We run a contract spraying service on small fields and terraces, and we repair our own machines.
We need a battery-powered agricultural hexacopter that sprays crops, 1,000 a year for our branches.

1. It carries 10 litres of spray mix. The filler opening is at least 65 mm wide and can be reached with everything fitted.
2. It hovers for 9 minutes with a full tank on two of our stock packs in series: each 6 cells, 22.2 V, 16 Ah, 1.85 kg, 78 mm wide, 72 mm high and 148 mm long. Some later packs are 175 mm long. Packs are swapped without tools.
3. Take-off mass is at most 30 kg, and full thrust is at least twice the take-off weight.
4. Ready to fly, it measures at most 2.2 m across the blade tips and 650 mm high. For the pickup it packs down by hand, without tools, into a bay 950 mm square.
5. It treats a 3 m swath in one pass, and can empty the tank within 5 minutes of spraying. The tank outlet takes our G1/4 hose fittings.
6. It survives being set down at twice its full weight, level, and keeps 90 mm free under its belly for stubble.
7. It works from 0 to 40 °C, in rain and in its own spray, which carries fertiliser salts, and it is hosed down daily.
8. It follows rows by satellite guidance, with a reliable heading. The pilot has a forward view and light at dusk.
9. A blade, nozzle, pump or the landing gear can be changed in the field with hand tools, with the arms left in place.
10. We aim to pay about 3,000 dollars for each machine, without packs.

**Design reasoning**

**Loads that size the craft**

1. **Weight.** I estimate 16.6 kg dry with both packs, so 26.6 kg with 10 kg of liquid. That is 261 N, or 43.5 N a rotor in hover. The structure is checked at 118 N a rotor. Landing at twice the weight puts 522 / 4 = 131 N on each leg.

**Rotors inside a 2.2 m circle**

2. **Rotor size.** The motors stand on a 1,400 mm circle with 596 mm propellers. Neighbouring tips clear by 700 - 596 = 104 mm, and the craft spans 1,996 mm. At the 2.2 m limit, 667 mm propellers would cut hover power by about a tenth. They need longer arms, and the packed craft would nearly fill the bay. I keep the smaller rotors for now, but their thin margin on endurance stays open.

3. **Drive.** Ideal hover power is 43.5^1.5 / √(2 × 1.225 × 0.279) = 347 W a rotor. With a rotor efficiency of 0.7 this is 496 W at the shaft, or 1.2 N m at 3,900 rpm. A direct outrunner of 180 rpm/V gives 1.5 N m continuously and 3 N m at peak, so gears would add only wear and mass. At 6,200 rpm the blades are pitched for about 110 N.

4. **Propeller hub.** The blades swing back by hand for packing. A 44 g blade pulls 0.044 kg × 0.119 m × (649 rad/s)² = 2.2 kN. A cantilevered pin would bend, so a stainless bush sits in a yoke below and a bridge above, in double shear. Its screw only clamps. A disc spring keeps the blade off its stop posts as the motor starts. The blade's eye is 17 mm thick. At 12 mm its bore would see 51 MPa at full speed, against roughly 80 for sun-warm nylon, and to hold twice the pull it would need 2 × 51 / 80 = 1.3 times the section. At 17 mm it has 1.38 times, which gives 51 / 1.38 = 37 MPa, and it suits the next stock screw, M4 x 30.

**Arms that fold and still carry thrust**

5. **Fold.** Each arm folds level by 120°, 385 mm from the centre. A fold at 200 mm would throw the rotors out to about 1 m across. A fold at 450 mm would leave hinges that span about 950 mm and all but fill the bay. Folding downward would put thrust straight about the hinge axis and lay the nozzles on their sides.

6. **Lock.** Thrust bends the fold with 118 N × 0.315 m = 37 N m. A threaded sleeve draws two butt faces together, so the faces and sleeve carry this and the 4 mm pin doesn't. Seven turns release it. Whether a hand-tight sleeve keeps the faces shut at full thrust isn't shown; its preload must be worked out before release.

7. **Tubes.** These are 32 × 1.5 mm anodised 6061. The worst moment, at the outer face of a side arm's clamp, is 118 × 0.5815 = 69 N m, which gives 66 MPa on 1,047 mm³. At the edge of the hose hole I expect about 110 MPa, against a yield of 240, and in hover 110 × 43.5 / 118 = 41, against a fatigue strength near 95. Carbon tubes would save about 0.55 kg, 2% of take-off mass. The price aim decides for aluminium.

8. **Hub.** Two laser-cut plates, 3 and 2 mm thick and 40 mm apart, form a box with 24 clamp halves between them. On a side arm the clamps stand 36.5 mm apart, so each takes about 2 kN. Their two bolts hold 4 kN, and cast pegs pass the shear into the plates.

**Liquid, packs and legs**

9. **Tank.** It is rotationally moulded in HDPE and holds about 10.5 litres. Blow moulding needs a dearer tool, which 1,000 a year and the price aim don't support. The cost is loose tolerances, so the tray and pump bracket have wide holes over the tank's inserts. The filler stands on a nose ahead of the canopy, with a 76 mm opening.

10. **Packs.** They lie side by side in a well of the tank, near the middle of the craft. There are 194 mm between the tray's washers, so a 175 mm pack fits.

11. **Skids.** Bent 16 × 2 mm tube carries the tank on crossbars. At a socket's mouth, 131 N with levers of 161 and 144 mm gives about 97 MPa against a yield of 240, counting nothing for the tank's bracing.

12. **Spray.** One 5 l/min diaphragm pump feeds four flat-fan nozzles, 2.6 l/min in all at 0.35 MPa. They hang under the side and rear pods, and the outer two are 1.4 m apart. Hoses run up the legs and inside the arms.

**Current, heading and heat**

13. **Supply.** Hover draws about 3.6 kW, or 82 A at 44.4 V. The peak is 322 A for some seconds, so the pack plugs are rated 180 A, and 400 A for 10 s. The controllers are rated 80 A against a peak of 53 A, and the pods are their heat sinks. The drives' path has no fuse, because a blown one would drop the craft. A short is left to protection boards in the packs; the buyer must be asked whether the stock packs have them, and whether they pass 322 A.

14. **Guidance and sight.** Two antennas with compasses stand on masts above the side arms, away from the main leads. Two finned lamps and a camera sit in the nose.

15. **Salts.** Screws are stainless A4, exposed aluminium is anodised or painted, and foam closes the canopy round the plate and arms.

**How the main families are made at 1,000 a year**

- Root clamps, pods, pod caps, hinges and bells: die cast A380. With 6,000 to 24,000 of each, casting beats milling. It asks for draft, cored holes and turned fits.
- Lock sleeves and leg sockets: extruded and sawn, so each has one constant section, then machined.
- Plates, tray and pump bracket: laser cut, and flat.
- Motor bases, shafts, bushes and drop adapters: turned.
- Yokes and bridges: milled 7075.
- Canopy and bezel: moulded ASA. Blades, pod covers and tank clamps: moulded glass-filled nylon.
- Skids: bent soft, welded to their crossbars, then aged and powder coated.
- Bought: stators, magnets, bearings, controllers, pump, flow meter, nozzles, hose fittings, plugs, avionics, antennas, lamps and camera.

**Building it**

1. Fit the tank with necks, inserts, outlet, pump and tray, then clamp the skids to it.
2. Build each motor. Press the shaft through the upper bearing while its inner ring is backed, then fit the lower bearing and the circlip.
3. Slide the sleeve over the outer tube's lead-in, then bond and pin the tubes to the hinges. Thread the leads and clamp on the pod.
4. Lay the six arms in the bottom plate's clamps and bolt down the top plate.
5. Screw this airframe to the leg sockets through the top plate's access holes.
6. Fit nozzles, board, avionics, canopy and propellers, then the packs.

**In the field**

- Blade: two M4 screws, and the bridge lifts off.
- Pump: four screws from below, push-in hoses, a sealed plug and the cable tie on its lead.
- Skid: canopy off, hose ties cut, eight screws through the top plate, and two tank clamps.
- Nozzle: it unclamps from its tube.

**Check against the brief**

1. 10 litres: not shown yet; I estimate about 10.5, to be measured on the first moulding. If it falls short, the tank's rear must grow. Filler: met, 76 mm, clear of the canopy.
2. 9 minutes: to be tested. 80% of 16 Ah at 82 A gives 9.4 minutes, but thinner air at 40 °C leaves 9.4 × √(1.127 / 1.225) = 9.0, and cold packs give less. If the test misses 9, rotors and arms must grow. Pack sizes and tool-free swap: met, with straps and plugs.
3. Mass: 26.6 kg, met by estimate. Thrust: 6 × 110 / 261 = 2.5 times the weight, to be tested.
4. Span 1,996 mm and height 550 mm: met. Packed: met, about 842 mm across, by hand.
5. 3 m swath: to be tested in the downwash. Emptying: met, 10 / 2.6 = 3.8 minutes. G1/4 outlet: met.
6. Landing: the legs hold at the sockets, 97 MPa against 240; their softer welds and the bottom plate round the sockets are to be worked out and tested. Belly: met, 100 mm under the pump.
7. Weather, salts and heat: to be tested. The packs' open ends and plugs are unsealed, and need a cover.
8. Guidance, view and light: fitted; heading above the drives' leads in the arms to be tested.
9. Field repairs: met. A broken arm tube, though, means lifting the top plate.
10. Price: not costed; quotes are needed before tooling is ordered.

Weak spots, which stay open:
- On the ground at 40 °C the lamps may reach about 80 °C, which is near the long-term limit of their ASA bezel. It needs a more heat-proof plastic, or lamps that dim on the ground.
- At full speed the blade bore sees about 37 MPa, against roughly 80 for sun-warm nylon. A thrown blade can kill, so before release the eye must hold twice its pull, 4.4 kN, in a test on warm blades that have been through repeated starts.
- There is no wired stop button. Pulling a pack plug isolates the craft, and the pilot disarms by radio. With the rotors turning, that plug is out of safe reach, so the flight controller must be set to stop them by itself when the radio link drops on the ground; this isn't in the model yet, and must be tested before the first run with blades on.
- In tooling, the canopy's shut-offs at the arms, the pod cover's gate and the edges of the bell's slits need proving.

design.py (build123d, millimetres) builds the pieces and their assembly, and ends with product, the parts list, where each made piece names the folder of its shop programs. Its other words: bodies: what moves as one, the first standing still; joins: how the copies of a body hold; joints: a tree, each at 0 in the pose drawn; stops: copies that meet at the end of a range; cables: drawn only; order: each copy with the way it comes from, and how far; show: about six seconds of the product at work; carries: the load of its use; yearly: how many are made in a year; spec: the ratings, loads, sizes and flows of such a product; drives: what moves each axis; tools: tool points with their payload; balances: it walks, flies, swims or balances. Part 1 of 4:

FILE: design.py
"""Six-rotor crop sprayer of 10 litres, with folding arms. The nose points to -y."""

import functools
import math

from build123d import *


# ---- Layout
ARMS = range(6)  # anticlockwise from +x
SPRAY_ARMS = (0, 1, 2, 3)  # both side arms and both rear arms
MAST_ARMS = (0, 3)
ARM_Z = 432
ROTOR_R = 700
FOLD_R = 385
SIDES = (1, -1)
M3, M3_CLEAR, M4, M4_CLEAR, M6, M6_CLEAR = 3, 3.4, 4, 4.5, 6, 6.4
M3_WASHER_T, M4_WASHER_T = 0.5, 0.8  # ISO 7089
HEAVY_WASHER_D, HEAVY_WASHER_T = 12, 1.6  # DIN 7349, M4
CLAMP_GAP = 0.5  # left open in every split clamp, so that its screws squeeze the tube

# ---- Arm tubes and fold
TUBE_D, TUBE_WALL = 32, 1.5
TUBE_START = 67  # from the centre; leaves room to draw the drive's plug
HOSE_HOLE, HOSE_IN_R, HOSE_OUT_R = 10, 94.5, 605  # where the hose enters and leaves the arm
ARM_GROMMET_D, ARM_GROMMET_T, ARM_GROMMET_BORE = 14, 2, 7
FOLD_ANGLE = 120
PIN_OFFSET, PIN_D, PIN_L = 10.5, 4, 22  # coiled spring pin, ISO 8750; its drag of about 1 N m keeps a folded arm folded
PIN_PRESS, PIN_RUN, PIN_SPRUNG = 3.98, 4.03, 4.06  # it springs out in both halves, and turns in the wider hole
KNUCKLE_R, KNUCKLE_PLAY = 5.5, 0.35
LUGS = [(-PIN_L / 2, -(PIN_L / 2 + KNUCKLE_PLAY) / 2), (KNUCKLE_PLAY / 2, (PIN_L / 2 - KNUCKLE_PLAY) / 2)]  # two on each half, interleaved
BUTTRESS_X, BUTTRESS_FLAT, BUTTRESS_L = 3, 4, 16  # fills the bore behind the lugs
MOUTH_ROUND = 1.5  # of the bores at the butt faces, which the leads bend over
NOSE_D, HINGE_DRAFT = 36, 1
INNER_HEAD, OUTER_HEAD = 20, 16  # from the butt face to each tube's end
SPIGOT_D, SPIGOT_L, HINGE_BORE = 28.7, 36, 25
CROSS_PIN_D, CROSS_PIN_L, CROSS_PIN_AT = 3, 4, 20  # spring pin, ISO 8752, from the tube's end
CROSS_PIN_FLAT = 10.4  # a flat in the bore, on the side away from the leads; the pin ends inside it
CROSS_PIN_SUNK = 0.5  # below the tube's face, and filled flush with the joint's adhesive, so that the sleeve's O-ring passes
LOCK_D, LOCK_PITCH, LOCK_L = 38, 1.5, 9  # M38 x 1.5
SLEEVE_D, SLEEVE_RIB_D, SLEEVE_L, SLEEVE_RIBS, SLEEVE_RIB_W = 41, 43, 42, 14, 5
SLEEVE_BORE, SLEEVE_LIP_D, SLEEVE_THREAD_L, SLEEVE_RELIEF, SLEEVE_RELIEF_D = 36.4, 32.4, 10.5, 3.15, 38.4
SLEEVE_CLEAR = 45  # outward from home, where it frees the fold
O_RING_CORD, O_RING_Z, GROOVE_D, GROOVE_W = 1.5, 18.7, 34.5, 2  # O-ring 32 x 1.5, squeezed by a sixth, brakes the sleeve on the tube
LEAD_IN_L, LEAD_IN_ANGLE, LEAD_IN_ROUND = 1.5, 20, 0.5  # for that ring, ISO 3601-2, on the outer tube's end at the fold

# ---- Pod; x and z from the point where the motor's axis meets the arm's
POD_D, POD_TOP, POD_BOTTOM, POD_DECK, POD_WALL = 75, 7.5, -10, 3, 2.7
POD_SPLIT = -CLAMP_GAP / 2
SOCKET_D, SOCKET_RIB_D, SOCKET_MOUTH, SOCKET_SEAT, SOCKET_END = 37, 39, -86, -44, -39.5
SOCKET_RIBS = (-82, -64, -47)
EAR_X, EAR_L, EAR_W, EAR_T = -69, 30, 52, 6
CAP_SCREWS = [(x, 22 * s) for x in (-79, -59) for s in SIDES]
NECK_W, NECK_L, NECK_GAP = 29, 12, 0.3
PEG_X, PEG_D, PEG_H, PEG_HOLE, TUBE_END_GAP = -73, 4, 1.4, 4.1, 0.5  # a peg in the seat enters the tube, and sets the motor upright
LEAD_WAY_W, LEAD_WAY_H, LEAD_WAY_Z = 21, 10.5, -1.5  # through the neck
PHASE_R, PHASE_SLOT, KERB_T, KERB_H = 26.5, (9, 21), 1.5, 2  # passes the motor's plug; the kerb keeps water on the deck out
COVER_D, COVER_BOTTOM, COVER_WALL, COVER_FLOOR_T = 63, -18, 2, 3
COVER_SCREW_R, COVER_SCREW_ANGLE, POD_BOSS_D, COVER_DRAIN_R = 25.5, 35, 6, 22  # the cover's floor seats on four long bosses of the pod
ESC_D, ESC_TOP, BOARD_T = 64, -3.5, 1.6
ESC_SCREW_R, ESC_SCREW_ANGLE, ESC_BOSS_HOLE = 28, 54, 9  # the controller has four bosses of its own, and clears the cover's
GAP_PAD, GAP_PAD_Y, GAP_PAD_T, GAP_PAD_SET = (24, 13), 21.5, 2.5, 2  # free and squeezed; 0.6 K/W from the controller's bridges to the deck
MR60, MR60_GRIP, MR60_PITCH, MR60_X = (20, 8, 16), 12, 6.5, -15  # Amass MR60, between motor and controller

# ---- Motor: 6215 outrunner, 24 slots and 28 magnets, 180 rpm/V
BASE_D, BASE_T, BASE_SCREW_R, PILOT_L, PILOT_HOLE = 40, 5, 16, 2, 24.25
TOWER_D, TOWER_TOP, TOWER_STEP_D, TOWER_BORE = 24, 35, 27, 16.5
BEARING_D, BEARING_SEAT_D, BEARING_W, BEARING_RACE_D = 19, 18.99, 6, 11.5  # ball bearing 698; retaining compound keeps it fast when the seat is warm
BEARING_Z = (POD_TOP - PILOT_L, TOWER_TOP - BEARING_W)
STATOR_D, STATOR_L, STATOR_Z, SLOTS = 62, 15, 17.5, 24
RING_D, RING_BORE, RING_L, MAGNETS = 71, 63, 17, 28
RING_TOP = STATOR_Z + (STATOR_L + RING_L) / 2
GLUE_GAP = 0.06
BELL_BOTTOM, BELL_EDGE, BELL_TOP, BELL_PAD_D, BELL_PAD_T = 8.8, 40, 43, 34, 5.5
BELL_SEAM_Z, BELL_SEAM_W, BELL_SEAM_D = 32, 0.8, 73.7  # between crown and skirt
# Cooling: air enters under the bell's rim and rises between the coils; vanes under the crown fling it out through slits
VANES, VANE_T, VANE_Z = 8, 1.6, 36.8
SLIT_Z, SLIT_H, SLIT_R, SLIT_CUTTER = 34.5, 2, 47.5, 32
SHAFT_D, SHAFT_BOTTOM, SHAFT_PRESS = 8, 3, 7.97
COLLAR_D, COLLAR_L, TIP_D = 10.95, 4, 5
CLIP_T, CLIP_GROOVE_D, CLIP_GROOVE_W = 0.8, 7.6, 0.9  # DIN 471, 8 mm
CLIP_Z = BEARING_Z[0] - CLIP_T

# ---- Propeller
# At 6,200 rpm a blade pulls 2.2 kN: 37 MPa at the side of its bore (15 in hover), 16 MPa on its bush, 93 MPa in the bush's two seats. The screw only clamps.
PROP_R, PIVOT_R, BOSS_D, ROOT_L, ROOT_W, ROOT_T = 298, 30, 17, 14, 33, 5.6
EYE_D, EYE_T, EYE_HOLE, EYE_RAMP = 26, 17, 8.15, 7.5
EYE_POCKET_R, EYE_POCKET_W, EYE_WEB = 9.7, 2, 4
SHOULDER_X, SHOULDER_R = 6, 2.5  # the hollow between eye and shoulder meets the post squarely
STOP_LEVER = EYE_D / 2 + SHOULDER_R
YOKE_D, YOKE_T, YOKE_END_T, YOKE_BORE, YOKE_SCREW_R = 34, 5, 6.5, 11, 11.5
STOP_R, STOP_D = PIVOT_R - STOP_LEVER, 4  # posts that carry the bridge and end the blades' swing
BUSH_D, BUSH_BORE, BUSH_SEAT_D, BUSH_SEAT = 7.95, 4.2, 8, 1.5
PIVOT_L, WASHER_D, WASHER_T = 30, 14, 0.5  # screw M4 x 30; shims DIN 988
# A disc spring, DIN 2093 C 16, presses each eye with 145 N. Its drag of about 0.4 N m keeps the blade off the posts as the rotor starts
SPRING_D, SPRING_BORE, SPRING_T, SPRING_FREE, SPRING_SET = 16, 8.2, 0.4, 0.9, 0.6
BRIDGE_T, BRIDGE_BOSS, BRIDGE_W, BRIDGE_MID_D, BRIDGE_BLEND, TIP_HOLE = 3, 1.5, 9, 12, 4, 5.1
PIVOT_Z = BELL_TOP + YOKE_END_T
BLADE_Z = PIVOT_Z + SPRING_SET + WASHER_T + EYE_T / 2
BRIDGE_Z = BLADE_Z + EYE_T / 2 + WASHER_T
BRIDGE_TOP = BRIDGE_Z + BRIDGE_T
BUSH_L = BRIDGE_Z - PIVOT_Z + 2 * BUSH_SEAT
BLADE_SWING = 180 - math.degrees(math.acos((SHOULDER_X - SHOULDER_R) / STOP_LEVER) - 2 * math.asin((SHOULDER_R - STOP_D / 2) / 2 / STOP_LEVER))
# From the pivot: leading edge, trailing edge, thickness, thickness at the edges, pitch angle. About 9 inches of pitch, for 110 N at 6,200 rpm
BLADE_ROWS = [(ROOT_L, ROOT_W / 2, -ROOT_W / 2, ROOT_T, ROOT_T, 0), (25, 16.5, -19.5, 4.8, 2.8, 7), (41, 17.5, -27, 4.2, 1.2, 13), (65, 21, -36, 3.8, 0.8, 15.5), (94, 20.5, -34, 3.4, 0.8, 15), (129, 19, -29.5, 3, 0.8, 13), (174, 17, -24, 2.5, 0.8, 10.8), (219, 14.5, -18.5, 2.1, 0.8, 9), (249, 13, -14.5, 1.8, 0.8, 8), (262, 12, -12.5, 1.7, 0.8, 7.7), (PROP_R - PIVOT_R, 9.5, -10, 1.4, 0.8, 7.5)]

# ---- Drop nozzle; z from the arm's axis
ADAPTER_D, ADAPTER_T, STEM_D, ADAPTER_L, ADAPTER_SCREW_R = 27, 15, 16, 54, 9
DROP_D, DROP_WALL, DROP_TOP, DROP_BOTTOM, DROP_SEAT = 12, 1, -42, -152, 12.1
DROP_SLOT_Z, DROP_SLOT_L, DROP_SLOT_W = -91, 24, 7
VALVE_TURN = 140  # of the anti-drip valve from the arm's direction
HOSE_D, UNION_L, UNION_AT, UNION_SLOPE = 6, 26, (-53.5, 0, -60), 33

# ---- Hub
# The clamps' bolts go to 1.1 N m, 2 kN each: 35 MPa through the crown, 115 MPa at its outer fibre
CLAMP_W, CLAMP_T, CLAMP_H, CLAMP_BOLT_Y = 48, 15, 20, 20
INNER_CLAMP_R, SIDE_CLAMP_R, SLANT_CLAMP_R = 74.5, 111, 145
CLAMP_PEG_Y, CLAMP_PEG_D, CLAMP_PEG_H, CLAMP_PEG_HOLE = 11, 4.9, 1.8, 5.1  # two on each half, which pass the arm's 1.7 kN of shear into the plates
ROOT_PIN_R, ROOT_PIN_D, ROOT_PIN_L, ROOT_PIN_HOLE, ROOT_PIN_SUNK = 84, 3, 8, 3.1, 0.5  # a grooved pin in the bottom plate sets each tube's depth and turn
BOTTOM_T, TOP_T = 3, 2
FLOOR_Z, ROOF_Z = ARM_Z - CLAMP_H, ARM_Z + CLAMP_H  # the plates' inner faces
UNDER_Z, DECK_Z = FLOOR_Z - BOTTOM_T, ROOF_Z + TOP_T
CANOPY_RIM, CANOPY_H, CANOPY_WALL, CANOPY_DRAFT, CANOPY_EDGE = 410, 60, 2, 2, 9
CANOPY_HALF_W, CANOPY_SIDE_Y, CANOPY_NOSE_X, CANOPY_HALF_L = 124, 106, 58, 163  # the rear is as the front
CANOPY_NOSE_R, CANOPY_CORNER_R = 35, 14
HUMP_SUNK = 1.5
HUMP_ROWS = [(-153, 56, -0.8), (-110, 80, 11), (-60, 95, 20), (-8, 107, 23), (45, 109, 20), (95, 97, 11), (138, 70, -0.8)]  # y, half width, height above the deck
NOTCH_D, KEYHOLE_W, KEYHOLE_Z = 36, 5, 461.5
# Closed-cell foam seals the canopy round the bottom plate and round each arm, squeezed by about 30%
RIM_GAP, RIM_SQUEEZE, SIDE_SEAL_SQUEEZE, SLANT_SEAL_SQUEEZE, SEAL_GRIP = 1.5, 0.7, 1.3, 1.5, 0.2
SIDE_SEAL_R, SIDE_SEAL_T, SLANT_SEAL_R, SLANT_SEAL_T = 118.7, 5, 157, 10
BRACKET_L, BRACKET_BAR, BRACKET_Y, BRACKET_HOLES = 26, 10, 38, (-22, -14)
BRACKET_Z = FLOOR_Z + BRACKET_BAR / 2
BRACKET_X = CANOPY_HALF_W - CANOPY_WALL - (BRACKET_Z - CANOPY_RIM) * math.tan(math.radians(CANOPY_DRAFT))
BEZEL_W, BEZEL_H, BEZEL_T, BEZEL_WALL, BEZEL_Z = 90, 39, 8, 2, 432.5
LAMP_X, LENS_D, LAMP_D, CAMERA_LENS_D, CAMERA_D = 29, 19, 22, 8, 12
LAMP_L, CAMERA_L = 35, 14
LAMP_FINS, LAMP_FIN_PITCH, LAMP_FIN_T, LAMP_CORE_D = 5, 5, 1, 8  # each lamp's heat sink, inside the canopy
LAMP_DISH_D, CAMERA_DISH_D, DISH_DEEP = 27, 14, 0.8  # sunk round each lens
BEZEL_SCREWS = [(12, 9), (-12, -9)]
JUNCTION, JUNCTION_Y, JUNCTION_PITCH = (32, 10, 8), 19, 8  # inside the nose, it gathers the leads of lamps and camera
MAST_R, MAST_D, MAST_FOOT, MAST_TOP = 131, 5, 19, 109  # heights from the arm's axis; the mast's first mode, 115 to 130 Hz, lies above the rotors' 103
MAST_RING_D, MAST_RING_W, MAST_BOSS_D, MAST_BOSS_TOP, MAST_SCREW_SEAT, MAST_BLEND = 38, 12, 9, 28, 22.6, 3.4
MAST_RING_BORE, MAST_SEAT_D = 32.1, 5.1
MAST_SLIT, MAST_EARS_W, MAST_PINCH_AT, MAST_EAR_END = 3, 14, 24, 28  # a screw across the slit draws the ring shut on the tube
ANTENNA_D, ANTENNA_H, ANTENNA_SEAM, ANTENNA_CONE = 44, 14, 0.6, 3
GLAND_R, GLAND_D, GLAND_Z = 15, 5, 1.5  # the lead leaves each antenna on the side toward the nose
PDB_APOTHEM, PDB_T, PDB_STANDOFF, PDB_SCREW_R, PDB_HOLE = 48, 2, 8, 48, 3.2
PDB_Z = FLOOR_Z + PDB_STANDOFF
PDB_TOP = PDB_Z + PDB_T
PDB_SCREW_ANGLES = (30, 150, 270)
PILLAR_L, PILLAR_STUD, STANDOFF_FLATS = ROOF_Z - PDB_TOP, 6, 5.5
HATCH_APOTHEM, HATCH_CORNER = 60, 12  # the distribution board lifts out through it
DECK_SIZE, DECK_TONGUE_W = (96, 60), 12
DRIVE_SOCKET_R, XT60_W, XT60_H, XT60_L, XT60_PITCH = 31, 15.5, 8.3, 17, 7.2  # Amass XT60I
MINUS_Y = XT60_PITCH / 2  # in each arm's frame: the socket's chamfered end, the board's ground and the black lead
XT30_AT, XT30_HOLE, XT30_PITCH = (17, -15), 1.8, 5  # Amass XT30, for the power module
VH_AT, VH_HOLE, VH_PITCH = (-36, -20), 1.7, 3.96  # JST VH with three poles, for the pump
XT60_HOLE, XT60_SIGNAL, HEADER_AT = 2.7, 3.65, (-2, -15)
TERMINALS, TERMINAL_W, TERMINAL_H = [(10 * s, 13) for s in SIDES], 13, 10  # M6; the main leads unbolt from them
TERMINAL_ROWS, TERMINAL_PITCH, TERMINAL_HOLE = 5, 2.54, 1.5
GUARD_WALL, GUARD_H, GUARD_PLAY, GUARD_FIN = 2, 18, 0.3, 27  # round both terminals and between their lugs
SUPPLY_D, SUPPLY_X, SUPPLY_Z = 8.5, 6, 441.5  # the main leads, 6 mm under the top plate
BLOCK_Y, BLOCK_W, BLOCK_T, BLOCK_TAB, BLOCK_GRIP = 70, 26, 10, 12, 0.2  # rubber, which carries them between the rear arms' clamps
SIGNAL_D, STATUS_LEAD_Z = 2, 426
LUG_W, LUG_T, LUG_REACH, LUG_TUBE_D, LUG_BORE, LUG_TUBE_L = 12, 2, 24, 7.5, 5.5, 11  # tubular lug 16 mm2, M6
QS10_AT, QS10_W, QS10_T, QS10_PITCH, QS10_SCREWS = [(26 * s, 120) for s in SIDES], 32, 16, 16, 20.5  # QS10 battery plugs
AERIALS, AERIAL_L, AERIAL_STUD = [(62 * s, 36) for s in SIDES], 45, 8  # of the radio; they hang under the plates
GROMMET_HOLE, STATUS_AT, STATUS_HOLE = 12, (0, 146), 11  # the status lamp's plug passes the hole under it
# Sealed M8 connectors, IEC 61076-2-104, in the bottom plate: three poles for the pump, four for the flow meter
BULKHEAD_R, BULKHEAD_ANGLE, BULKHEAD_D, BULKHEAD_HOLE, BULKHEAD_FACE, BULKHEAD_TAIL = (90, 70), 210, 10, 10.2, 8, 10
M8, CONNECTOR_THREAD, CONNECTOR_L = 8, 6.5, 36.5
FC_SIZE, PMU_SIZE, RECEIVER_SIZE = (72, 46, 16), (40, 32, 14), (28, 32, 12)
PMU_AT, RECEIVER_AT = (14, -95), (-24, -95)
TOP_FRONT = 145  # clear of camera and junction as the canopy comes down
LEAD_NOTCH_W, LEAD_NOTCH_L = 86, 31  # open to the front, so that the lamps and the nose's leads lift with the canopy
COIL_X, COIL_Y, COIL_MID_Z, COIL_R, COIL_TURNS = 12, -129, 427, 10, 6  # of the retractile lead to the nose, 500 long; the canopy comes off within 310

# ---- Skids; each lies in a leaning plane, with u along the craft and s up that plane
LEG_D, LEG_WALL, LEG_BEND, LEG_LEAN, LEG_Y = 16, 2, 36, 20.5, -8
SKID_X, LEG_TOP_Z, LEG_FOOT_U, LEG_TOP_U, LEG_END_U = 234.5, 393, 254, 121, 58
LEG_S = (LEG_TOP_Z - LEG_D / 2) / math.cos(math.radians(LEG_LEAN))
LEG_TOP_X = SKID_X - LEG_S * math.sin(math.radians(LEG_LEAN))
LEG_SPLAY = math.degrees(math.atan2(LEG_FOOT_U - LEG_TOP_U, LEG_S))
BAR_Z = 198
BAR_S = (BAR_Z - LEG_D / 2) / math.cos(math.radians(LEG_LEAN))
BAR_X = SKID_X - BAR_S * math.sin(math.radians(LEG_LEAN))
BAR_U = LEG_FOOT_U - BAR_S * math.tan(math.radians(LEG_SPLAY))
BAR_HALF, VENT_D = BAR_U - 2.5, 3
LEG_SOCKET_U, LEG_SOCKET_L, LEG_SOCKET_W, LEG_SOCKET_BORE = 76, 34, 23, 16.2
LEG_SLIT, LEG_EARS_W, PINCH_AT, LEG_EAR_END = 3, 14, 13, 17  # a screw across the slit draws the socket shut on the tube
LEG_FLANGE_W, LEG_FLANGE_T = 39, 6
LEG_SCREWS = [(15.5 * a, 6.5 * b) for a in SIDES for b in SIDES]
LEG_ACCESS_D = 8  # in the top plate, over each of them
TIE_S, TIE_W, TIE_T = 290, 3.6, 1.2  # holds hose and leads on each leg
BAR_TIE_Y, BAR_TIE_DROP, BAR_TIE_LEAN = -150, 10, 5  # hangs the front hose under each crossbar
PUMP_LEAD_D, METER_LEAD_D = 4, 3

# ---- Tank; corners of the right half, at the centres of its rounded edges
TANK_WALL, TANK_EDGE, POCKET_EDGE = 3, 6, 4
BELT_Z, TANK_TOP, TANK_FLOOR = 197, 303, 154
TANK_CORNERS = [
    (117, -166, BELT_Z), (60, -115, TANK_FLOOR + TANK_EDGE), (142, -141, BELT_Z), (124, -154, 257),
    (112, -146, TANK_TOP - TANK_EDGE), (112, 22, TANK_TOP - TANK_EDGE),
    (142, 140, BELT_Z), (97, 215, BELT_Z), (121, 130, 267), (92, 206, 247), (60, 170, TANK_FLOOR + TANK_EDGE),  # the rear makes up 10 litres
]
CHIN_SLOPE = math.degrees(math.atan2(BELT_Z - TANK_FLOOR - TANK_EDGE, TANK_CORNERS[1][1] - TANK_CORNERS[0][1]))
FILLER_Y, FILLER_NOSE_R, FILLER_NOSE_TOP = -237, 54, 309
FILLER_D, FILLER_PITCH, FILLER_TOP = 90, 5, 329  # a coarse thread, off in three turns
OUTLET_Y, OUTLET_D, OUTLET_PITCH, OUTLET_BOTTOM = -10, 36, 3, 138
FILLER_NECK_L, OUTLET_NECK_L = FILLER_TOP - FILLER_NOSE_TOP, TANK_FLOOR - OUTLET_BOTTOM
NECK_RUN_OUT, NECK_RELIEF, NECK_WALL, NECK_STEP = 4, 6, 7, 5
THREAD_DEPTH = 0.4  # of the caps' threads, in pitches
NECK_TIGHT = 0.08  # of the spigot in the tank's wall, so that the spin weld takes on its flank as well as under the shoulder
STRAINER_D, STRAINER_L, STRAINER_FOOT = 17, 38, 4  # pushed into the outlet neck, and reached by unscrewing its cap
WELL_Z = 262
WELL_CORNERS = [(x, y, z) for x, z, front in ((80, WELL_Z + POCKET_EDGE, -117), (82, 320, -119)) for y in (front, 240)]
SCOOP_CORNERS = [(128, -105, 225), (128, -26, 225), (124, -109, 290), (124, -22, 290), (160, -118, 224), (160, -16, 224), (160, -122, 290), (160, -12, 290)]
PANEL_W, PANEL_L, PANEL_DEEP, PANEL_AT = 104, 46, 3, 19  # sunk in the chin, down the slope from the belt
TANK_CLAMP_Y, TANK_CLAMP_W, TANK_CLAMP_T, TANK_CLAMP_REACH, TANK_CLAMP_EAR = (-66, 56), 14, 4, 37, 15.5
TANK_SEAT_Z = BAR_Z + CLAMP_GAP / 2 + TANK_CLAMP_T
INSERT_HOLE, INSERT_D, INSERT_L, INSERT_HOLE_L = 6.4, 6.48, 8, 9  # brass insert M4; its knurl, 7.1 across, melts into the hole's wall
SPARE_D, SPARE_L = 5, 7.5
SPARE_HOLES = [(103 * s, y, TANK_TOP, 1) for s in SIDES for y in (-22, 12)] + [(37 * s, -133, 168, -1) for s in SIDES]
FILLER_CAP_D, FILLER_CAP_H, FILLER_RIBS, BREATHER_Y, BREATHER_D = 100, 19, 20, 24, 6
OUTLET_CAP_D, OUTLET_CAP_H, CAP_WALL, CAP_SKIRT, CAP_UNDERCUT = 45, 16, 2.5, 3, 0.3
GASKET_T, GASKET_SET, GASKET_GRIP = 3, 2.1, 0.3  # closed-cell foam, free and squeezed: about 3 N m on the filler cap
G14_D, G14_PITCH, G14_L = 13.16, 1.337, 7  # pipe thread G1/4
OUTLET_BOSS_D, OUTLET_BOSS_H = 18, 8.5
ELBOW_Z = OUTLET_BOTTOM - GASKET_SET - OUTLET_BOSS_H
PACK_W, PACK_L, PACK_H, PACK_Y, PACK_GAP = 78, 148, 72, -30, 2
TRAY_T, TRAY_L, TRAY_Y, SPACER_L = 2, 220, -8, 3
TRAY_HOLE, SPACER_D = 6.8, 12  # wide for the tank's shrinkage, yet within the screw head's bearing face; between a spacer and a heavy washer
TRAY_Z = WELL_Z + SPACER_L
PAD_T = 1  # rubber pad under each pack
PACK_Z = TRAY_Z + TRAY_T + PAD_T
TRAY_W = 2 * PACK_W + PACK_GAP
TRAY_SCREWS = [(60 * a, TRAY_Y + 103 * b) for a in SIDES for b in SIDES]
STRAP_W, STRAP_T, STRAP_Y = 20, 1, (PACK_Y - 42, PACK_Y + 42)
PUMP_AT, PUMP_PLATE_T, PUMP_FOOT_T = (2, -78, 125), 2, 3
PUMP_SCREWS = [(PUMP_AT[0] + 14 * a, PUMP_AT[1] + 29 * b) for a in SIDES for b in SIDES]
PUMP_PLATE_Z = TANK_FLOOR - PUMP_PLATE_T
# The pump is screwed to clinch nuts in its bracket, which lie free in pockets of the tank's floor; the bracket's wings go to the tank's inserts
CLINCH_D, CLINCH_H, CLINCH_HOLE, CLINCH_SHANK = 7.9, 2, 5.4, 0.9  # self-clinching nut M4
NUT_POCKET_D, NUT_POCKET_L, WING_SIZE = 11, 6, (82, 44)
WING_SCREWS = [(PUMP_AT[0] + 32 * a, PUMP_AT[1] + 13 * b) for a in SIDES for b in SIDES]
INSERT_CLEAR = 5.5  # holes over the tank's inserts: wide for their scatter, yet bearing on the brass
METER_AT = (-66, -64, 118)
METER_SCREWS = [(METER_AT[0], METER_AT[1] + 7 * s) for s in SIDES]
MAIN_TEE_AT, SIDE_TEE_Y, SIDE_TEE_Z, SIDE_TEE_DIP, TEE_L = (-36, 25, 135), -30, 178, 27, 17

UP = (Align.CENTER, Align.CENTER, Align.MIN)
DOWN = (Align.CENTER, Align.CENTER, Align.MAX)


def tan(degrees):
    return math.tan(math.radians(degrees))


def polar(radius, degrees):
    return (radius * math.cos(math.radians(degrees)), radius * math.sin(math.radians(degrees)))


def four(radius, start=0):
    return [polar(radius, start + 90 * k) for k in range(4)]


def mirrored(radius, degrees):
    x, y = polar(radius, degrees)
    return [(x * a, y * b) for a in SIDES for b in SIDES]


def outline(points, plane=Plane.XZ):
    """A closed polygon on a plane; on XZ it is the half section of a round piece."""
    with BuildSketch(plane) as section:
        Polygon(*points, align=None)
    return section.sketch


def both_sides(points):
    return list(points) + [(-p[0], *p[1:]) for p in reversed(points)]


def clamp_radii(arm):
    return (INNER_CLAMP_R, SIDE_CLAMP_R if arm in MAST_ARMS else SLANT_CLAMP_R)


PDB_SCREWS = [polar(PDB_SCREW_R, a) for a in PDB_SCREW_ANGLES]
CLAMP_BOLTS, CLAMP_PEGS = ([tuple((Rot(0, 0, 60 * k) * Pos(r, y * s)).position)[:2] for k in ARMS for r in clamp_radii(k) for s in SIDES] for y in (CLAMP_BOLT_Y, CLAMP_PEG_Y))
ROOT_PINS = [polar(ROOT_PIN_R, 60 * k) for k in ARMS]
COVER_SCREWS, ESC_SCREWS = mirrored(COVER_SCREW_R, COVER_SCREW_ANGLE), mirrored(ESC_SCREW_R, ESC_SCREW_ANGLE)
GAP_PADS = [(0, GAP_PAD_Y * s) for s in SIDES]
LEG_SOCKETS = [(LEG_TOP_X * a, LEG_Y + LEG_SOCKET_U * b) for a in SIDES for b in SIDES]
LEG_HOLES = [(x + a, y + b) for x, y in LEG_SOCKETS for a, b in LEG_SCREWS]
SOCKET_SCREWS = [(x + QS10_SCREWS * s, y) for x, y in QS10_AT for s in SIDES]
SLANT_ARMS = [k for k in ARMS if k not in MAST_ARMS]
BRACKET_SCREWS = [((BRACKET_X + x) * a, BRACKET_Y * b) for a in SIDES for b in SIDES for x in BRACKET_HOLES]
GROMMETS = [polar(HOSE_IN_R, 60 * k) for k in SPRAY_ARMS]
BULKHEADS = [polar(r, BULKHEAD_ANGLE) for r in BULKHEAD_R]
HUB_DRAINS = [polar(HOSE_IN_R, 60 * k) for k in ARMS if k not in SPRAY_ARMS]
TANK_SCREWS = [((BAR_X - TANK_CLAMP_REACH) * s, y) for s in SIDES for y in TANK_CLAMP_Y]
# x, y, z of each insert's face, and the way that it looks
TANK_INSERTS = [(*p, TANK_SEAT_Z, -1) for p in TANK_SCREWS] + [(*p, TANK_FLOOR, -1) for p in WING_SCREWS] + [(*p, WELL_Z, 1) for p in TRAY_SCREWS]
INNER_TUBE_L = FOLD_R - INNER_HEAD - TUBE_START
OUTER_TUBE_L = ROTOR_R + SOCKET_SEAT - TUBE_END_GAP - FOLD_R - OUTER_HEAD


# ================= Arms: z runs along the arm, x toward the hinge pin, y up


def arm_tube(length, pin_at, hose_at, key_at, key_d):
    with BuildPart() as tube:
        Cylinder(TUBE_D / 2, length, align=UP)
        Cylinder(TUBE_D / 2 - TUBE_WALL, length, align=UP, mode=Mode.SUBTRACT)
        with Locations(Location((0, 0, pin_at), (0, 90, 0))):
            Cylinder(CROSS_PIN_D / 2, TUBE_D, align=UP, mode=Mode.SUBTRACT)
        with Locations(Location((0, 0, hose_at), (90, 0, 0))):
            Cylinder(HOSE_HOLE / 2, TUBE_D, align=UP, mode=Mode.SUBTRACT)  # for the hose; a drain in the front arms
        with Locations(Location((0, 0, key_at), (90, 0, 0))):
            Cylinder(key_d / 2, TUBE_D, align=UP, mode=Mode.SUBTRACT)  # for the hub's pin, or the pod's peg
    return tube.part


def make_inner_tube():
    with BuildPart() as tube:
        add(arm_tube(INNER_TUBE_L, INNER_TUBE_L - CROSS_PIN_AT, HOSE_IN_R - TUBE_START, ROOT_PIN_R - TUBE_START, ROOT_PIN_HOLE))
        with Locations(Location((0, 0, MAST_R - TUBE_START), (0, 90, 0))):
            Cylinder(M3_CLEAR / 2, TUBE_D, align=UP, mode=Mode.SUBTRACT)  # takes the tip of the screw that sets the mast clamp upright
    return tube.part


LEAD_IN = [(TUBE_D / 2 - LEAD_IN_L * tan(LEAD_IN_ANGLE), 0), (TUBE_D / 2, LEAD_IN_L)]


def make_outer_tube():
    start = FOLD_R + OUTER_HEAD
    with BuildPart() as tube:
        add(arm_tube(OUTER_TUBE_L, CROSS_PIN_AT, HOSE_OUT_R - start, ROTOR_R + PEG_X - start, PEG_HOLE))
        revolve(outline([*LEAD_IN, (TUBE_D / 2, 0)]), Axis.Z, mode=Mode.SUBTRACT)  # the sleeve's O-ring goes on over this end
        fillet(tube.faces().filter_by(GeomType.CONE).edges().filter_by(GeomType.CIRCLE), LEAD_IN_ROUND)
    return tube.part


def hinge_bore(head):
    end = -head - SPIGOT_L
    with BuildPart() as core:
        with Locations((0, 0, end)):
            Cone(HINGE_BORE / 2, HINGE_BORE / 2 + end * tan(HINGE_DRAFT), -end, align=UP)
        buttress = [(BUTTRESS_X, 0), (BUTTRESS_X + BUTTRESS_FLAT * tan(2 * HINGE_DRAFT), -BUTTRESS_FLAT), (CROSS_PIN_FLAT, -BUTTRESS_L)]
        flat = [(CROSS_PIN_FLAT - (end + BUTTRESS_L) * tan(HINGE_DRAFT), end), (HINGE_BORE, end), (HINGE_BORE, 0)]
        extrude(outline(buttress + flat), HINGE_BORE, both=True, mode=Mode.SUBTRACT)
    return core.part


def hinge_half(head, nose, barrel):
    """A half of the fold with its butt face on z = 0. barrel: (r, z) from the spigot's end to the nose."""
    lean = tan(HINGE_DRAFT)
    top, low = KNUCKLE_R + 1, 1 - OUTER_HEAD
    with BuildPart() as slabs:
        for a, b in LUGS:
            extrude(outline([(a + lean * low, low), (b - lean * low, low), (b - lean * top, top), (a + lean * top, top)], Plane.YZ), TUBE_D, dir=(1, 0, 0))
    with BuildPart() as relief:  # what the other half's lugs sweep through
        with BuildSketch(Plane.XZ):
            with Locations(Location((PIN_OFFSET, 0), 90 - FOLD_ANGLE)):
                Circle(KNUCKLE_R + KNUCKLE_PLAY)
                Rectangle(14, 2 * (KNUCKLE_R + KNUCKLE_PLAY), align=(Align.MIN, Align.CENTER))
        extrude(amount=TUBE_D, both=True)
        add(slabs.part, mode=Mode.SUBTRACT)
    with BuildPart() as knuckles:
        with BuildSketch(Plane.XZ):
            with Locations((PIN_OFFSET, 0)):
                Circle(KNUCKLE_R)
            Polygon((PIN_OFFSET, 0), (PIN_OFFSET, low), (PIN_OFFSET + KNUCKLE_R - lean * low, low), (PIN_OFFSET + KNUCKLE_R, 0), align=None)
        extrude(amount=TUBE_D, both=True)
        add(slabs.part, mode=Mode.INTERSECT)
        revolve(outline([(0, -nose), (NOSE_D / 2, -nose), (NOSE_D / 2 - lean * (nose + top), top), (0, top)]), Axis.Z, mode=Mode.INTERSECT)
    with BuildPart() as half:
        revolve(outline([(0, barrel[0][1]), *barrel, (NOSE_D / 2 - lean * nose, 0), (0, 0)]), Axis.Z)
        add(hinge_bore(head), mode=Mode.SUBTRACT)
        fillet(half.faces().sort_by(Axis.Z)[-1].inner_wires()[0].edges(), MOUTH_ROUND)
        bevel = [(PIN_OFFSET, 0), (PIN_OFFSET + 10, -10 * tan(FOLD_ANGLE / 2)), (PIN_OFFSET + 10, 0)]  # ends the fold
        extrude(outline(bevel), TUBE_D, both=True, mode=Mode.SUBTRACT)
        add(relief.part, mode=Mode.SUBTRACT)
        add(knuckles.part)
    return half.part


def spigot(head):
    end = -head - SPIGOT_L
    return [(SPIGOT_D / 2 - 0.6, end), (SPIGOT_D / 2, end + 0.6), (SPIGOT_D / 2, -head)]


def pinned(half, head, pin_hole):
    with BuildPart() as hinge:
        add(half)
        with Locations(Location((PIN_OFFSET, 0, 0), (90, 0, 0))):
            Cylinder(pin_hole / 2, TUBE_D, mode=Mode.SUBTRACT)
        with Locations(Location((0, 0, -head - CROSS_PIN_AT), (0, 90, 0))):
            Cylinder(CROSS_PIN_D / 2, TUBE_D, align=UP, mode=Mode.SUBTRACT)
    return hinge.part


INNER_NOSE = INNER_HEAD - LOCK_L
LOCK_PROFILE = [(LOCK_D / 2, -INNER_HEAD), (LOCK_D / 2, -INNER_NOSE - 1), (NOSE_D / 2, -INNER_NOSE)]


def make_inner_hinge():
    return pinned(hinge_half(INNER_HEAD, INNER_NOSE, spigot(INNER_HEAD) + LOCK_PROFILE), INNER_HEAD, PIN_PRESS)


def make_outer_hinge():
    return pinned(hinge_half(OUTER_HEAD, OUTER_HEAD, spigot(OUTER_HEAD) + [(NOSE_D / 2, -OUTER_HEAD)]), OUTER_HEAD, PIN_RUN)


def sleeve_section():
    with BuildSketch() as section:
        Circle(SLEEVE_RIB_D / 2)
        with PolarLocations(SLEEVE_D / 2 + SLEEVE_RIB_W / 2, SLEEVE_RIBS):
            Circle(SLEEVE_RIB_W / 2, mode=Mode.SUBTRACT)  # flutes for the hand
    return section.sketch


def make_lock_sleeve():
    end, thread_end = SLEEVE_L / 2, SLEEVE_THREAD_L - SLEEVE_L / 2
    with BuildPart() as sleeve:
        extrude(sleeve_section(), end, both=True)
        ends = [(SLEEVE_D / 2 - 0.5, end), (SLEEVE_D / 2 + 1.5, end - 2)]
        revolve(outline([(0, end), *ends, *[(r, -z) for r, z in reversed(ends)], (0, -end)]), Axis.Z, mode=Mode.INTERSECT)
        bore = [(LOCK_D / 2, -end), (LOCK_D / 2, thread_end), (SLEEVE_RELIEF_D / 2, thread_end), (SLEEVE_RELIEF_D / 2, thread_end + SLEEVE_RELIEF), (SLEEVE_BORE / 2, thread_end + SLEEVE_RELIEF)]
        lip = [(SLEEVE_BORE / 2, OUTER_HEAD), (SLEEVE_LIP_D / 2 + 0.3, OUTER_HEAD), (SLEEVE_LIP_D / 2, OUTER_HEAD + 0.3), (SLEEVE_LIP_D / 2, end)]
        revolve(outline([(0, -end), *bore, *lip, (0, end)]), Axis.Z, mode=Mode.SUBTRACT)
        with Locations((0, 0, O_RING_Z)):
            Cylinder(GROOVE_D / 2, GROOVE_W, mode=Mode.SUBTRACT)
    return sleeve.part


# ================= Pods and motors: z along the motor's axis, the arm toward -x


def cored_holes(places, d, z, length, draft=1.5):
    """Tapered holes that are d across at z and widen over length, up or down."""
    with BuildPart() as pins:
        with BuildSketch(Plane.XY.offset(z)):
            with Locations(*places):
                Circle(d / 2)
        extrude(amount=length, taper=-draft)
    return pins.part


def tapped_holes(places, d, z, thread, depth, way=1):
    """Blind tapped holes that start at z and run up (way 1) or down (-1); below the thread the core drill goes on."""
    core = (d - {M3: 0.5, M4: 0.7}[d]) / 2
    with BuildPart() as hole:
        revolve(outline([(0, 0), (d / 2, 0), (d / 2, way * thread), (core, way * thread), (core, way * depth), (0, way * (depth + 0.6 * core))]), Axis.Z)
    with BuildPart() as holes:
        with Locations(*[(*p, z) for p in places]):
            add(hole.part)
    return holes.part


SEAT_END = Plane(origin=(SOCKET_SEAT, 0, -TUBE_D / 2), z_dir=(-1, 0, tan(3)))


def tube_seat(beyond=1):
    with BuildPart() as seat:
        with BuildSketch(Plane.YZ.offset(SOCKET_MOUTH - beyond)):
            Circle(TUBE_D / 2)
        extrude(amount=beyond - SOCKET_MOUTH)
        split(bisect_by=SEAT_END)
    return seat.part


def socket_half():
    """The lower half of the ribbed clamp on the tube's end."""
    r, rib, lean = SOCKET_D / 2, SOCKET_RIB_D / 2, SOCKET_D * tan(2)
    ribs = [p for x in SOCKET_RIBS for p in ((x - 2.5, r), (x - 1.5, rib), (x + 1.5, rib), (x + 2.5, r))]
    with BuildPart() as half:
        revolve(outline([(SOCKET_MOUTH - 1, 0), (SOCKET_MOUTH - 1, r), *ribs, (SOCKET_END + 1, r), (SOCKET_END + 1, 0)], Plane.XY), Axis.X)
        ends = [(SOCKET_MOUTH, POD_SPLIT), (SOCKET_MOUTH + lean, -SOCKET_D), (SOCKET_END - lean, -SOCKET_D), (SOCKET_END, POD_SPLIT)]
        extrude(outline(ends), SOCKET_D, both=True, mode=Mode.INTERSECT)
        with BuildSketch(Plane.XY.offset(POD_SPLIT)):
            with Locations((EAR_X, 0)):
                RectangleRounded(EAR_L, EAR_W, 3)
        extrude(amount=-EAR_T, taper=2)
        add(tube_seat(), mode=Mode.SUBTRACT)
    return half.part


def pod_room(inset=0):
    r, ceiling = POD_D / 2 - POD_WALL + inset, POD_TOP - POD_DECK + inset
    with BuildPart() as room:
        revolve(outline([(0, POD_BOTTOM - 1), (r, POD_BOTTOM - 1), (r - 0.7, ceiling - 1), (r - 1.7, ceiling), (0, ceiling)]), Axis.Z)
    return room.part


def pod_neck(rows):
    """From the tube's end to the pod's wall; rows: half width and height."""
    with BuildPart() as neck:
        extrude(outline(both_sides(rows), Plane.YZ.offset(SOCKET_SEAT)), NECK_L, dir=(1, 0, 0))
        split(bisect_by=SEAT_END, keep=Keep.BOTTOM)
    return neck.part


def lead_way():
    with BuildPart() as way:
        with BuildSketch(Plane.YZ.offset(SOCKET_SEAT + NECK_L)):
            with Locations((0, LEAD_WAY_Z)):
                RectangleRounded(LEAD_WAY_W, LEAD_WAY_H, 2)
        extrude(amount=-NECK_L, taper=-2)
    return way.part


def phase_slot():
    with BuildPart() as slot:
        with BuildSketch(Plane.XY.offset(POD_TOP + KERB_H)):
            with Locations((PHASE_R, 0)):
                RectangleRounded(*PHASE_SLOT, 2)
        extrude(amount=-KERB_H - POD_DECK - 1, taper=-2.5)
    return slot.part

def peg(d, high):
    r = d / 2
    with BuildPart() as pin:
        revolve(outline([(0, -0.5), (r, -0.5), (r - 0.05, high - 0.3), (r - 0.35, high), (0, high)]), Axis.Z)
    return pin.part


POD_CEILING, COVER_FLOOR = POD_TOP - POD_DECK, COVER_BOTTOM + COVER_FLOOR_T
POD_BOSSES = [(ESC_SCREWS, ESC_TOP, 7.2, 8.5), (COVER_SCREWS, COVER_FLOOR, 8, 10)]  # places, tip, depths of thread and drill


def pod_casting():
    r = POD_D / 2
    with BuildPart() as pod:
        revolve(outline([(0, POD_BOTTOM), (r - 0.3, POD_BOTTOM), (r, POD_SPLIT - 0.5), (r, POD_SPLIT + 0.5), (r - 0.25, POD_TOP), (0, POD_TOP)]), Axis.Z)
        add(pod_neck([(NECK_W / 2 - 0.4, POD_BOTTOM + 0.5), (NECK_W / 2, POD_SPLIT), (NECK_W / 2 - 0.4, POD_TOP)]))
        add(socket_half())
        add(pod_room(), mode=Mode.SUBTRACT)
        for places, z, _, _ in POD_BOSSES:
            with BuildSketch(Plane.XY.offset(z)):
                with Locations(*places):
                    Circle(POD_BOSS_D / 2)
            extrude(amount=POD_CEILING - z, taper=-1.5)
        with BuildSketch(Plane.XY.offset(POD_TOP + KERB_H)):
            with Locations((PHASE_R, 0)):
                RectangleRounded(*(size + 2 * KERB_T for size in PHASE_SLOT), 2 + KERB_T)
        extrude(amount=-KERB_H, taper=-4)
        with Locations((PEG_X, 0, -TUBE_D / 2)):
            add(peg(PEG_D, PEG_H))
        add(lead_way(), mode=Mode.SUBTRACT)
        add(phase_slot(), mode=Mode.SUBTRACT)
        add(cored_holes(four(BASE_SCREW_R, 45), M3_CLEAR, POD_TOP, -POD_DECK, 3), mode=Mode.SUBTRACT)
    return pod.part


def make_pod():
    with BuildPart() as pod:
        add(pod_casting())
        Cylinder(PILOT_HOLE / 2, POD_TOP, align=UP, mode=Mode.SUBTRACT)  # pilot for the motor
        for places, z, thread, depth in POD_BOSSES:
            add(tapped_holes(places, M3, z, thread, depth), mode=Mode.SUBTRACT)
        with Locations(*CAP_SCREWS):
            Cylinder(M3 / 2, 2 * EAR_T + 1, mode=Mode.SUBTRACT)
    return pod.part


def neck_notch():
    return pod_neck([(NECK_W / 2 + NECK_GAP - 0.4, -POD_TOP - NECK_GAP), (NECK_W / 2 + NECK_GAP, 0)])


def make_pod_cap():
    with BuildPart() as cap:
        add(socket_half())
        add(neck_notch(), mode=Mode.SUBTRACT)  # its end wall is a hood over the pod's neck
        add(cored_holes(CAP_SCREWS, M3_CLEAR, POD_SPLIT - EAR_T, EAR_T, 3), mode=Mode.SUBTRACT)
    return cap.part


ADAPTER_SCREWS = [(0, ADAPTER_SCREW_R * s) for s in SIDES]


def make_pod_cover():
    r, rim, top = COVER_D / 2, POD_D / 2 - POD_WALL - 0.4, POD_BOTTOM + COVER_WALL
    with BuildPart() as cover:
        revolve(outline([(0, COVER_BOTTOM), (r - 1.2, COVER_BOTTOM), (r - 0.2, COVER_BOTTOM + 1), (r, POD_BOTTOM), (rim, POD_BOTTOM), (rim - 0.1, top), (r - COVER_WALL, top), (r - COVER_WALL - 0.2, COVER_FLOOR), (0, COVER_FLOOR)]), Axis.Z)
        drains = [(COVER_DRAIN_R * s, 0) for s in SIDES]
        add(cored_holes(COVER_SCREWS + ADAPTER_SCREWS + drains, M3_CLEAR, COVER_BOTTOM, COVER_FLOOR_T), mode=Mode.SUBTRACT)
    return cover.part


BASE_TOP = POD_TOP + BASE_T
BASE_TOWER = [(TOWER_D / 2 - 0.5, TOWER_TOP), (TOWER_D / 2, TOWER_TOP - 0.5), (TOWER_D / 2, STATOR_Z), (TOWER_STEP_D / 2, STATOR_Z), (TOWER_STEP_D / 2, BASE_TOP), (BASE_D / 2, BASE_TOP)]
BASE_PILOT = [(TOWER_D / 2 - 0.5, BEARING_Z[0]), (TOWER_D / 2, BEARING_Z[0] + 0.5), (TOWER_D / 2, POD_TOP), (BASE_D / 2, POD_TOP)]
UPPER_SEAT = [(BEARING_SEAT_D / 2 + 0.3, TOWER_TOP), (BEARING_SEAT_D / 2, TOWER_TOP - 0.3), (BEARING_SEAT_D / 2, BEARING_Z[1]), (TOWER_BORE / 2, BEARING_Z[1])]
LOWER_SEAT = [(BEARING_SEAT_D / 2 + 0.3, BEARING_Z[0]), (BEARING_SEAT_D / 2, BEARING_Z[0] + 0.3), (BEARING_SEAT_D / 2, BEARING_Z[0] + BEARING_W), (TOWER_BORE / 2, BEARING_Z[0] + BEARING_W)]


def make_motor_base():
    with BuildPart() as base:
        revolve(outline(BASE_TOWER + BASE_PILOT[::-1] + LOWER_SEAT + UPPER_SEAT[::-1]), Axis.Z)
        with Locations(*[(*p, POD_TOP) for p in four(BASE_SCREW_R, 45)]):
            Cylinder(M3 / 2, BASE_T, align=UP, mode=Mode.SUBTRACT)
    return base.part


BELL_SEAT_D = RING_D + GLUE_GAP
BELL_CEILING = BELL_TOP - BELL_PAD_T
BELL_OUTSIDE = [(POD_D / 2, BELL_BOTTOM), (POD_D / 2 - 0.4, BELL_EDGE - 0.8), (POD_D / 2 - 1.2, BELL_EDGE), (BELL_PAD_D / 2 + 6, BELL_TOP - 1), (BELL_PAD_D / 2 + 5, BELL_TOP)]
BELL_INSIDE = [(BEARING_RACE_D / 2 + 0.3, BELL_CEILING), (BELL_PAD_D / 2 - 1, BELL_CEILING), (BELL_PAD_D / 2 + 2, BELL_TOP - 3.2), (RING_D / 2 - 2.6, BELL_EDGE - 2.2), (RING_D / 2 - 1.4, BELL_EDGE - 3.4), (RING_D / 2 - 1.2, RING_TOP)]


def bell_vanes():
    with BuildPart() as vanes:
        with BuildSketch(Plane.XY.offset(VANE_Z)):
            with PolarLocations(RING_D / 2 - 0.7, VANES):
                Rectangle((RING_D - BELL_PAD_D) / 2 + 1, VANE_T, align=(Align.MAX, Align.CENTER))
        extrude(amount=BELL_EDGE - 0.1 - VANE_Z, taper=-4)
    return vanes.part


def make_bell():
    # With its magnets and shaft it is balanced to grade G2.5, by putty between the vanes, which isn't drawn
    with BuildPart() as bell:
        hub = [(SHAFT_PRESS / 2, BELL_TOP), (SHAFT_PRESS / 2, TOWER_TOP), (BEARING_RACE_D / 2 - 0.2, TOWER_TOP)]  # rests on the upper bearing's inner ring
        seat = [(BELL_SEAT_D / 2, RING_TOP), (BELL_SEAT_D / 2, BELL_BOTTOM + 0.5), (BELL_SEAT_D / 2 + 0.5, BELL_BOTTOM)]
        revolve(outline(BELL_OUTSIDE + hub + BELL_INSIDE + seat), Axis.Z)
        add(bell_vanes())
        with Locations((0, 0, BELL_SEAM_Z)):
            add(bush(POD_D + 1, BELL_SEAM_D, BELL_SEAM_W), mode=Mode.SUBTRACT)
        with Locations((0, 0, SLIT_Z)), PolarLocations(SLIT_R, VANES, 180 / VANES):
            Cylinder(SLIT_CUTTER / 2, SLIT_H, align=UP, mode=Mode.SUBTRACT)
        with Locations(*[(*p, BELL_TOP) for p in four(YOKE_SCREW_R, 45)]):
            Cylinder(M3 / 2, BELL_PAD_T, align=DOWN, mode=Mode.SUBTRACT)
    return bell.part


def make_motor_shaft():
    r, top = SHAFT_D / 2, BELL_TOP + COLLAR_L
    groove = [(r, BEARING_Z[0] - CLIP_GROOVE_W), (CLIP_GROOVE_D / 2, BEARING_Z[0] - CLIP_GROOVE_W), (CLIP_GROOVE_D / 2, BEARING_Z[0]), (r, BEARING_Z[0])]
    collar = [(r, BELL_TOP), (COLLAR_D / 2, BELL_TOP), (COLLAR_D / 2, top - 0.5), (COLLAR_D / 2 - 0.5, top)]
    with BuildPart() as shaft:
        revolve(outline([(0, SHAFT_BOTTOM), (r - 0.5, SHAFT_BOTTOM), (r, SHAFT_BOTTOM + 0.5), *groove, *collar, (TIP_D / 2, top), (TIP_D / 2, BRIDGE_TOP - 0.5), (TIP_D / 2 - 0.5, BRIDGE_TOP), (0, BRIDGE_TOP)]), Axis.Z)
    return shaft.part


# ================= Propellers: the blades lie along x

PIVOTS = [(PIVOT_R * s, 0) for s in SIDES]
STOPS = [(STOP_R * s, 0) for s in SIDES]


def lobe(x0, r0, x1, r1):
    """Two circles on the x axis and what lies between their tangents."""
    sine = (r0 - r1) / (x1 - x0)
    side = [(x + r * sine, r * math.sqrt(1 - sine**2)) for x, r in ((x0, r0), (x1, r1))]
    with BuildSketch() as shape:
        Polygon(*side, *[(x, -y) for x, y in reversed(side)], align=None)
        for x, r in ((x0, r0), (x1, r1)):
            with Locations((x, 0)):
                Circle(r)
    return shape.sketch


def yoke_outline():
    with BuildSketch() as plan:
        for s in SIDES:
            add(lobe(0, YOKE_D / 2, PIVOT_R * s, BOSS_D / 2))
    return plan.sketch


def yoke_pads():
    with BuildSketch() as plan:
        for s in SIDES:
            add(lobe(STOP_R * s, STOP_D / 2, PIVOT_R * s, BOSS_D / 2))
    return plan.sketch


def make_yoke():
    with BuildPart() as yoke:
        extrude(yoke_outline(), YOKE_T, dir=(0, 0, 1))
        extrude(yoke_pads(), YOKE_END_T, dir=(0, 0, 1))
        with Locations(*STOPS):
            Cylinder(STOP_D / 2, BRIDGE_Z - BELL_TOP, align=UP)
        for places, d in (([(0, 0)], YOKE_BORE), (four(YOKE_SCREW_R, 45), M3_CLEAR), (PIVOTS, M4)):
            with Locations(*places):
                Cylinder(d / 2, YOKE_END_T, align=UP, mode=Mode.SUBTRACT)
        with Locations(*[(*p, YOKE_END_T) for p in PIVOTS]):
            Cylinder(BUSH_SEAT_D / 2, BUSH_SEAT, align=DOWN, mode=Mode.SUBTRACT)
    return yoke.part


def bridge_outline():
    with BuildSketch() as plan:
        Rectangle(2 * PIVOT_R, BRIDGE_W)
        Circle(BRIDGE_MID_D / 2)
        with Locations(*PIVOTS):
            Circle(BOSS_D / 2)
        fillet(plan.vertices().filter_by(lambda v: abs(abs(v.Y) - BRIDGE_W / 2) < 0.01), BRIDGE_BLEND)
    return plan.sketch


def make_bridge():
    with BuildPart() as bridge:
        extrude(bridge_outline(), BRIDGE_T, dir=(0, 0, 1))
        with Locations(*PIVOTS):
            Cylinder(BOSS_D / 2, BRIDGE_T + BRIDGE_BOSS, align=UP)
            Cylinder(BUSH_SEAT_D / 2, BUSH_SEAT, align=UP, mode=Mode.SUBTRACT)
            Cylinder(M4_CLEAR / 2, BRIDGE_T + BRIDGE_BOSS, align=UP, mode=Mode.SUBTRACT)
        Cylinder(TIP_HOLE / 2, BRIDGE_T, align=UP, mode=Mode.SUBTRACT)
    return bridge.part


BUSH_OUTSIDE = [(BUSH_D / 2 - 0.3, BUSH_L), (BUSH_D / 2, BUSH_L - 0.3), (BUSH_D / 2, 0.3), (BUSH_D / 2 - 0.3, 0)]


def make_pivot_bush():
    """The blade's pin: it sits in yoke and bridge, and so is held in double shear."""
    with BuildPart() as pin:
        revolve(outline([*BUSH_OUTSIDE, (BUSH_BORE / 2, 0), (BUSH_BORE / 2, BUSH_L)]), Axis.Z)
    return pin.part


def aerofoil(x, lead, trail, thick, land, pitch):
    """A nearly flat-bottomed section, thickest at a third of its chord."""
    form = [(0, 0), (0.05, 0.45), (0.15, 0.82), (0.33, 1), (0.55, 0.86), (0.8, 0.46), (1, 0)]

    def skin(way, share):
        return [(y := lead + (trail - lead) * f, y * tan(pitch) + way * (land / 2 + share * (thick - land) * h)) for f, h in form]

    back, face = skin(1, 0.88), skin(-1, 0.12)
    with BuildSketch(Plane.YZ.offset(x)) as section:
        with BuildLine():
            Spline(*back)
            Line(back[-1], face[-1])
            Spline(*face[::-1])
            Line(face[0], back[0])
        make_face()
    return section.sketch


def eye_pockets():
    """They core out both faces of the eye, between the ring that bears on the bush and the rim."""
    with BuildPart() as pockets:
        for s in SIDES:
            with BuildSketch(Plane.XY.offset(s * EYE_WEB / 2)):
                Circle(EYE_POCKET_R + EYE_POCKET_W / 2)
                Circle(EYE_POCKET_R - EYE_POCKET_W / 2, mode=Mode.SUBTRACT)
            extrude(amount=s * (EYE_T - EYE_WEB) / 2, taper=-1)
    return pockets.part


def blade_root():
    with BuildSketch() as plan:
        Circle(EYE_D / 2)
        with Locations((SHOULDER_X, 0)):
            Rectangle(ROOT_L - SHOULDER_X, ROOT_W, align=(Align.MIN, Align.CENTER))
        corners = plan.vertices().filter_by(lambda v: abs(v.X - SHOULDER_X) < 0.01)
        fillet(corners.filter_by(lambda v: abs(v.Y) < EYE_D / 2), SHOULDER_R)
        fillet(plan.vertices().filter_by(lambda v: v.X < ROOT_L - 1 and abs(v.Y) > ROOT_W / 2 - 0.01), 1)
    return plan.sketch


def blade_eye():
    """Both bosses of the eye; outboard of the shims they run down into the root."""
    with BuildPart() as bosses:
        for s in SIDES:
            with BuildSketch(Plane.XY.offset(s * ROOT_T / 2)):
                Circle(EYE_D / 2 - 0.2)
            extrude(amount=s * (EYE_T - ROOT_T) / 2, taper=3)
        ramp = [(-EYE_D, EYE_T / 2), (EYE_RAMP, EYE_T / 2), (EYE_D / 2, ROOT_T / 2)]
        extrude(outline(ramp + [(x, -z) for x, z in reversed(ramp)]), EYE_D, both=True, mode=Mode.INTERSECT)
    return bosses.part


@functools.cache
def make_ccw_blade():
    # The blades of one hand come from one cavity, and are weighed and paired within 0.1 g
    with BuildPart() as blade:
        loft([aerofoil(*row) for row in BLADE_ROWS])
        extrude(blade_root(), ROOT_T / 2, both=True)
        add(blade_eye())
        Cylinder(EYE_HOLE / 2, EYE_T, mode=Mode.SUBTRACT)
        add(eye_pockets(), mode=Mode.SUBTRACT)
    return blade.part


def make_cw_blade():
    with BuildPart() as blade:
        add(make_ccw_blade())
        mirror(about=Plane.XZ, mode=Mode.REPLACE)
    return blade.part


# ================= Drop nozzles

ADAPTER_END = COVER_BOTTOM - ADAPTER_L
ADAPTER_OUTSIDE = [(STEM_D / 2 - 0.5, ADAPTER_END), (STEM_D / 2, ADAPTER_END + 0.5), (STEM_D / 2, COVER_BOTTOM - ADAPTER_T), (ADAPTER_D / 2 - 0.5, COVER_BOTTOM - ADAPTER_T), (ADAPTER_D / 2, COVER_BOTTOM - ADAPTER_T + 0.5), (ADAPTER_D / 2, COVER_BOTTOM)]
ADAPTER_THREAD, ADAPTER_DRILL = 7.5, 9.5


def make_drop_adapter():
    with BuildPart() as adapter:
        revolve(outline([*ADAPTER_OUTSIDE, (0, COVER_BOTTOM), (0, DROP_TOP), (DROP_SEAT / 2, DROP_TOP), (DROP_SEAT / 2, ADAPTER_END)]), Axis.Z)
        add(tapped_holes(ADAPTER_SCREWS, M3, COVER_BOTTOM, ADAPTER_THREAD, ADAPTER_DRILL, -1), mode=Mode.SUBTRACT)
    return adapter.part


def make_drop_tube():
    with BuildPart() as tube:
        with BuildSketch(Plane.XY.offset(DROP_BOTTOM)):
            Circle(DROP_D / 2)
            Circle(DROP_D / 2 - DROP_WALL, mode=Mode.SUBTRACT)
        extrude(amount=DROP_TOP - DROP_BOTTOM)
        with BuildSketch(Plane.YZ):
            with Locations((0, DROP_SLOT_Z)):
                SlotOverall(DROP_SLOT_L, DROP_SLOT_W, rotation=90)  # the hose goes in here and down to the nozzle
        extrude(amount=-DROP_D, mode=Mode.SUBTRACT)
    return tube.part


# ================= Hub


def root_clamp_holes():
    return cored_holes([(0, CLAMP_BOLT_Y * s) for s in SIDES], M3_CLEAR, -CLAMP_H, CLAMP_H)


def make_root_clamp():
    """Half a clamp, hanging from the arm's axis; the tube runs along x."""
    with BuildPart() as clamp:
        with BuildSketch(Plane.XY.offset(-CLAMP_GAP / 2)):
            RectangleRounded(CLAMP_T, CLAMP_W, 1.5)
        extrude(amount=CLAMP_GAP / 2 - CLAMP_H, taper=1.1)
        Cylinder(TUBE_D / 2, CLAMP_T, rotation=(0, 90, 0), mode=Mode.SUBTRACT)
        add(root_clamp_holes(), mode=Mode.SUBTRACT)
        with Locations(*[Location((0, CLAMP_PEG_Y * s, -CLAMP_H), (180, 0, 0)) for s in SIDES]):
            add(peg(CLAMP_PEG_D, CLAMP_PEG_H))
    return clamp.part
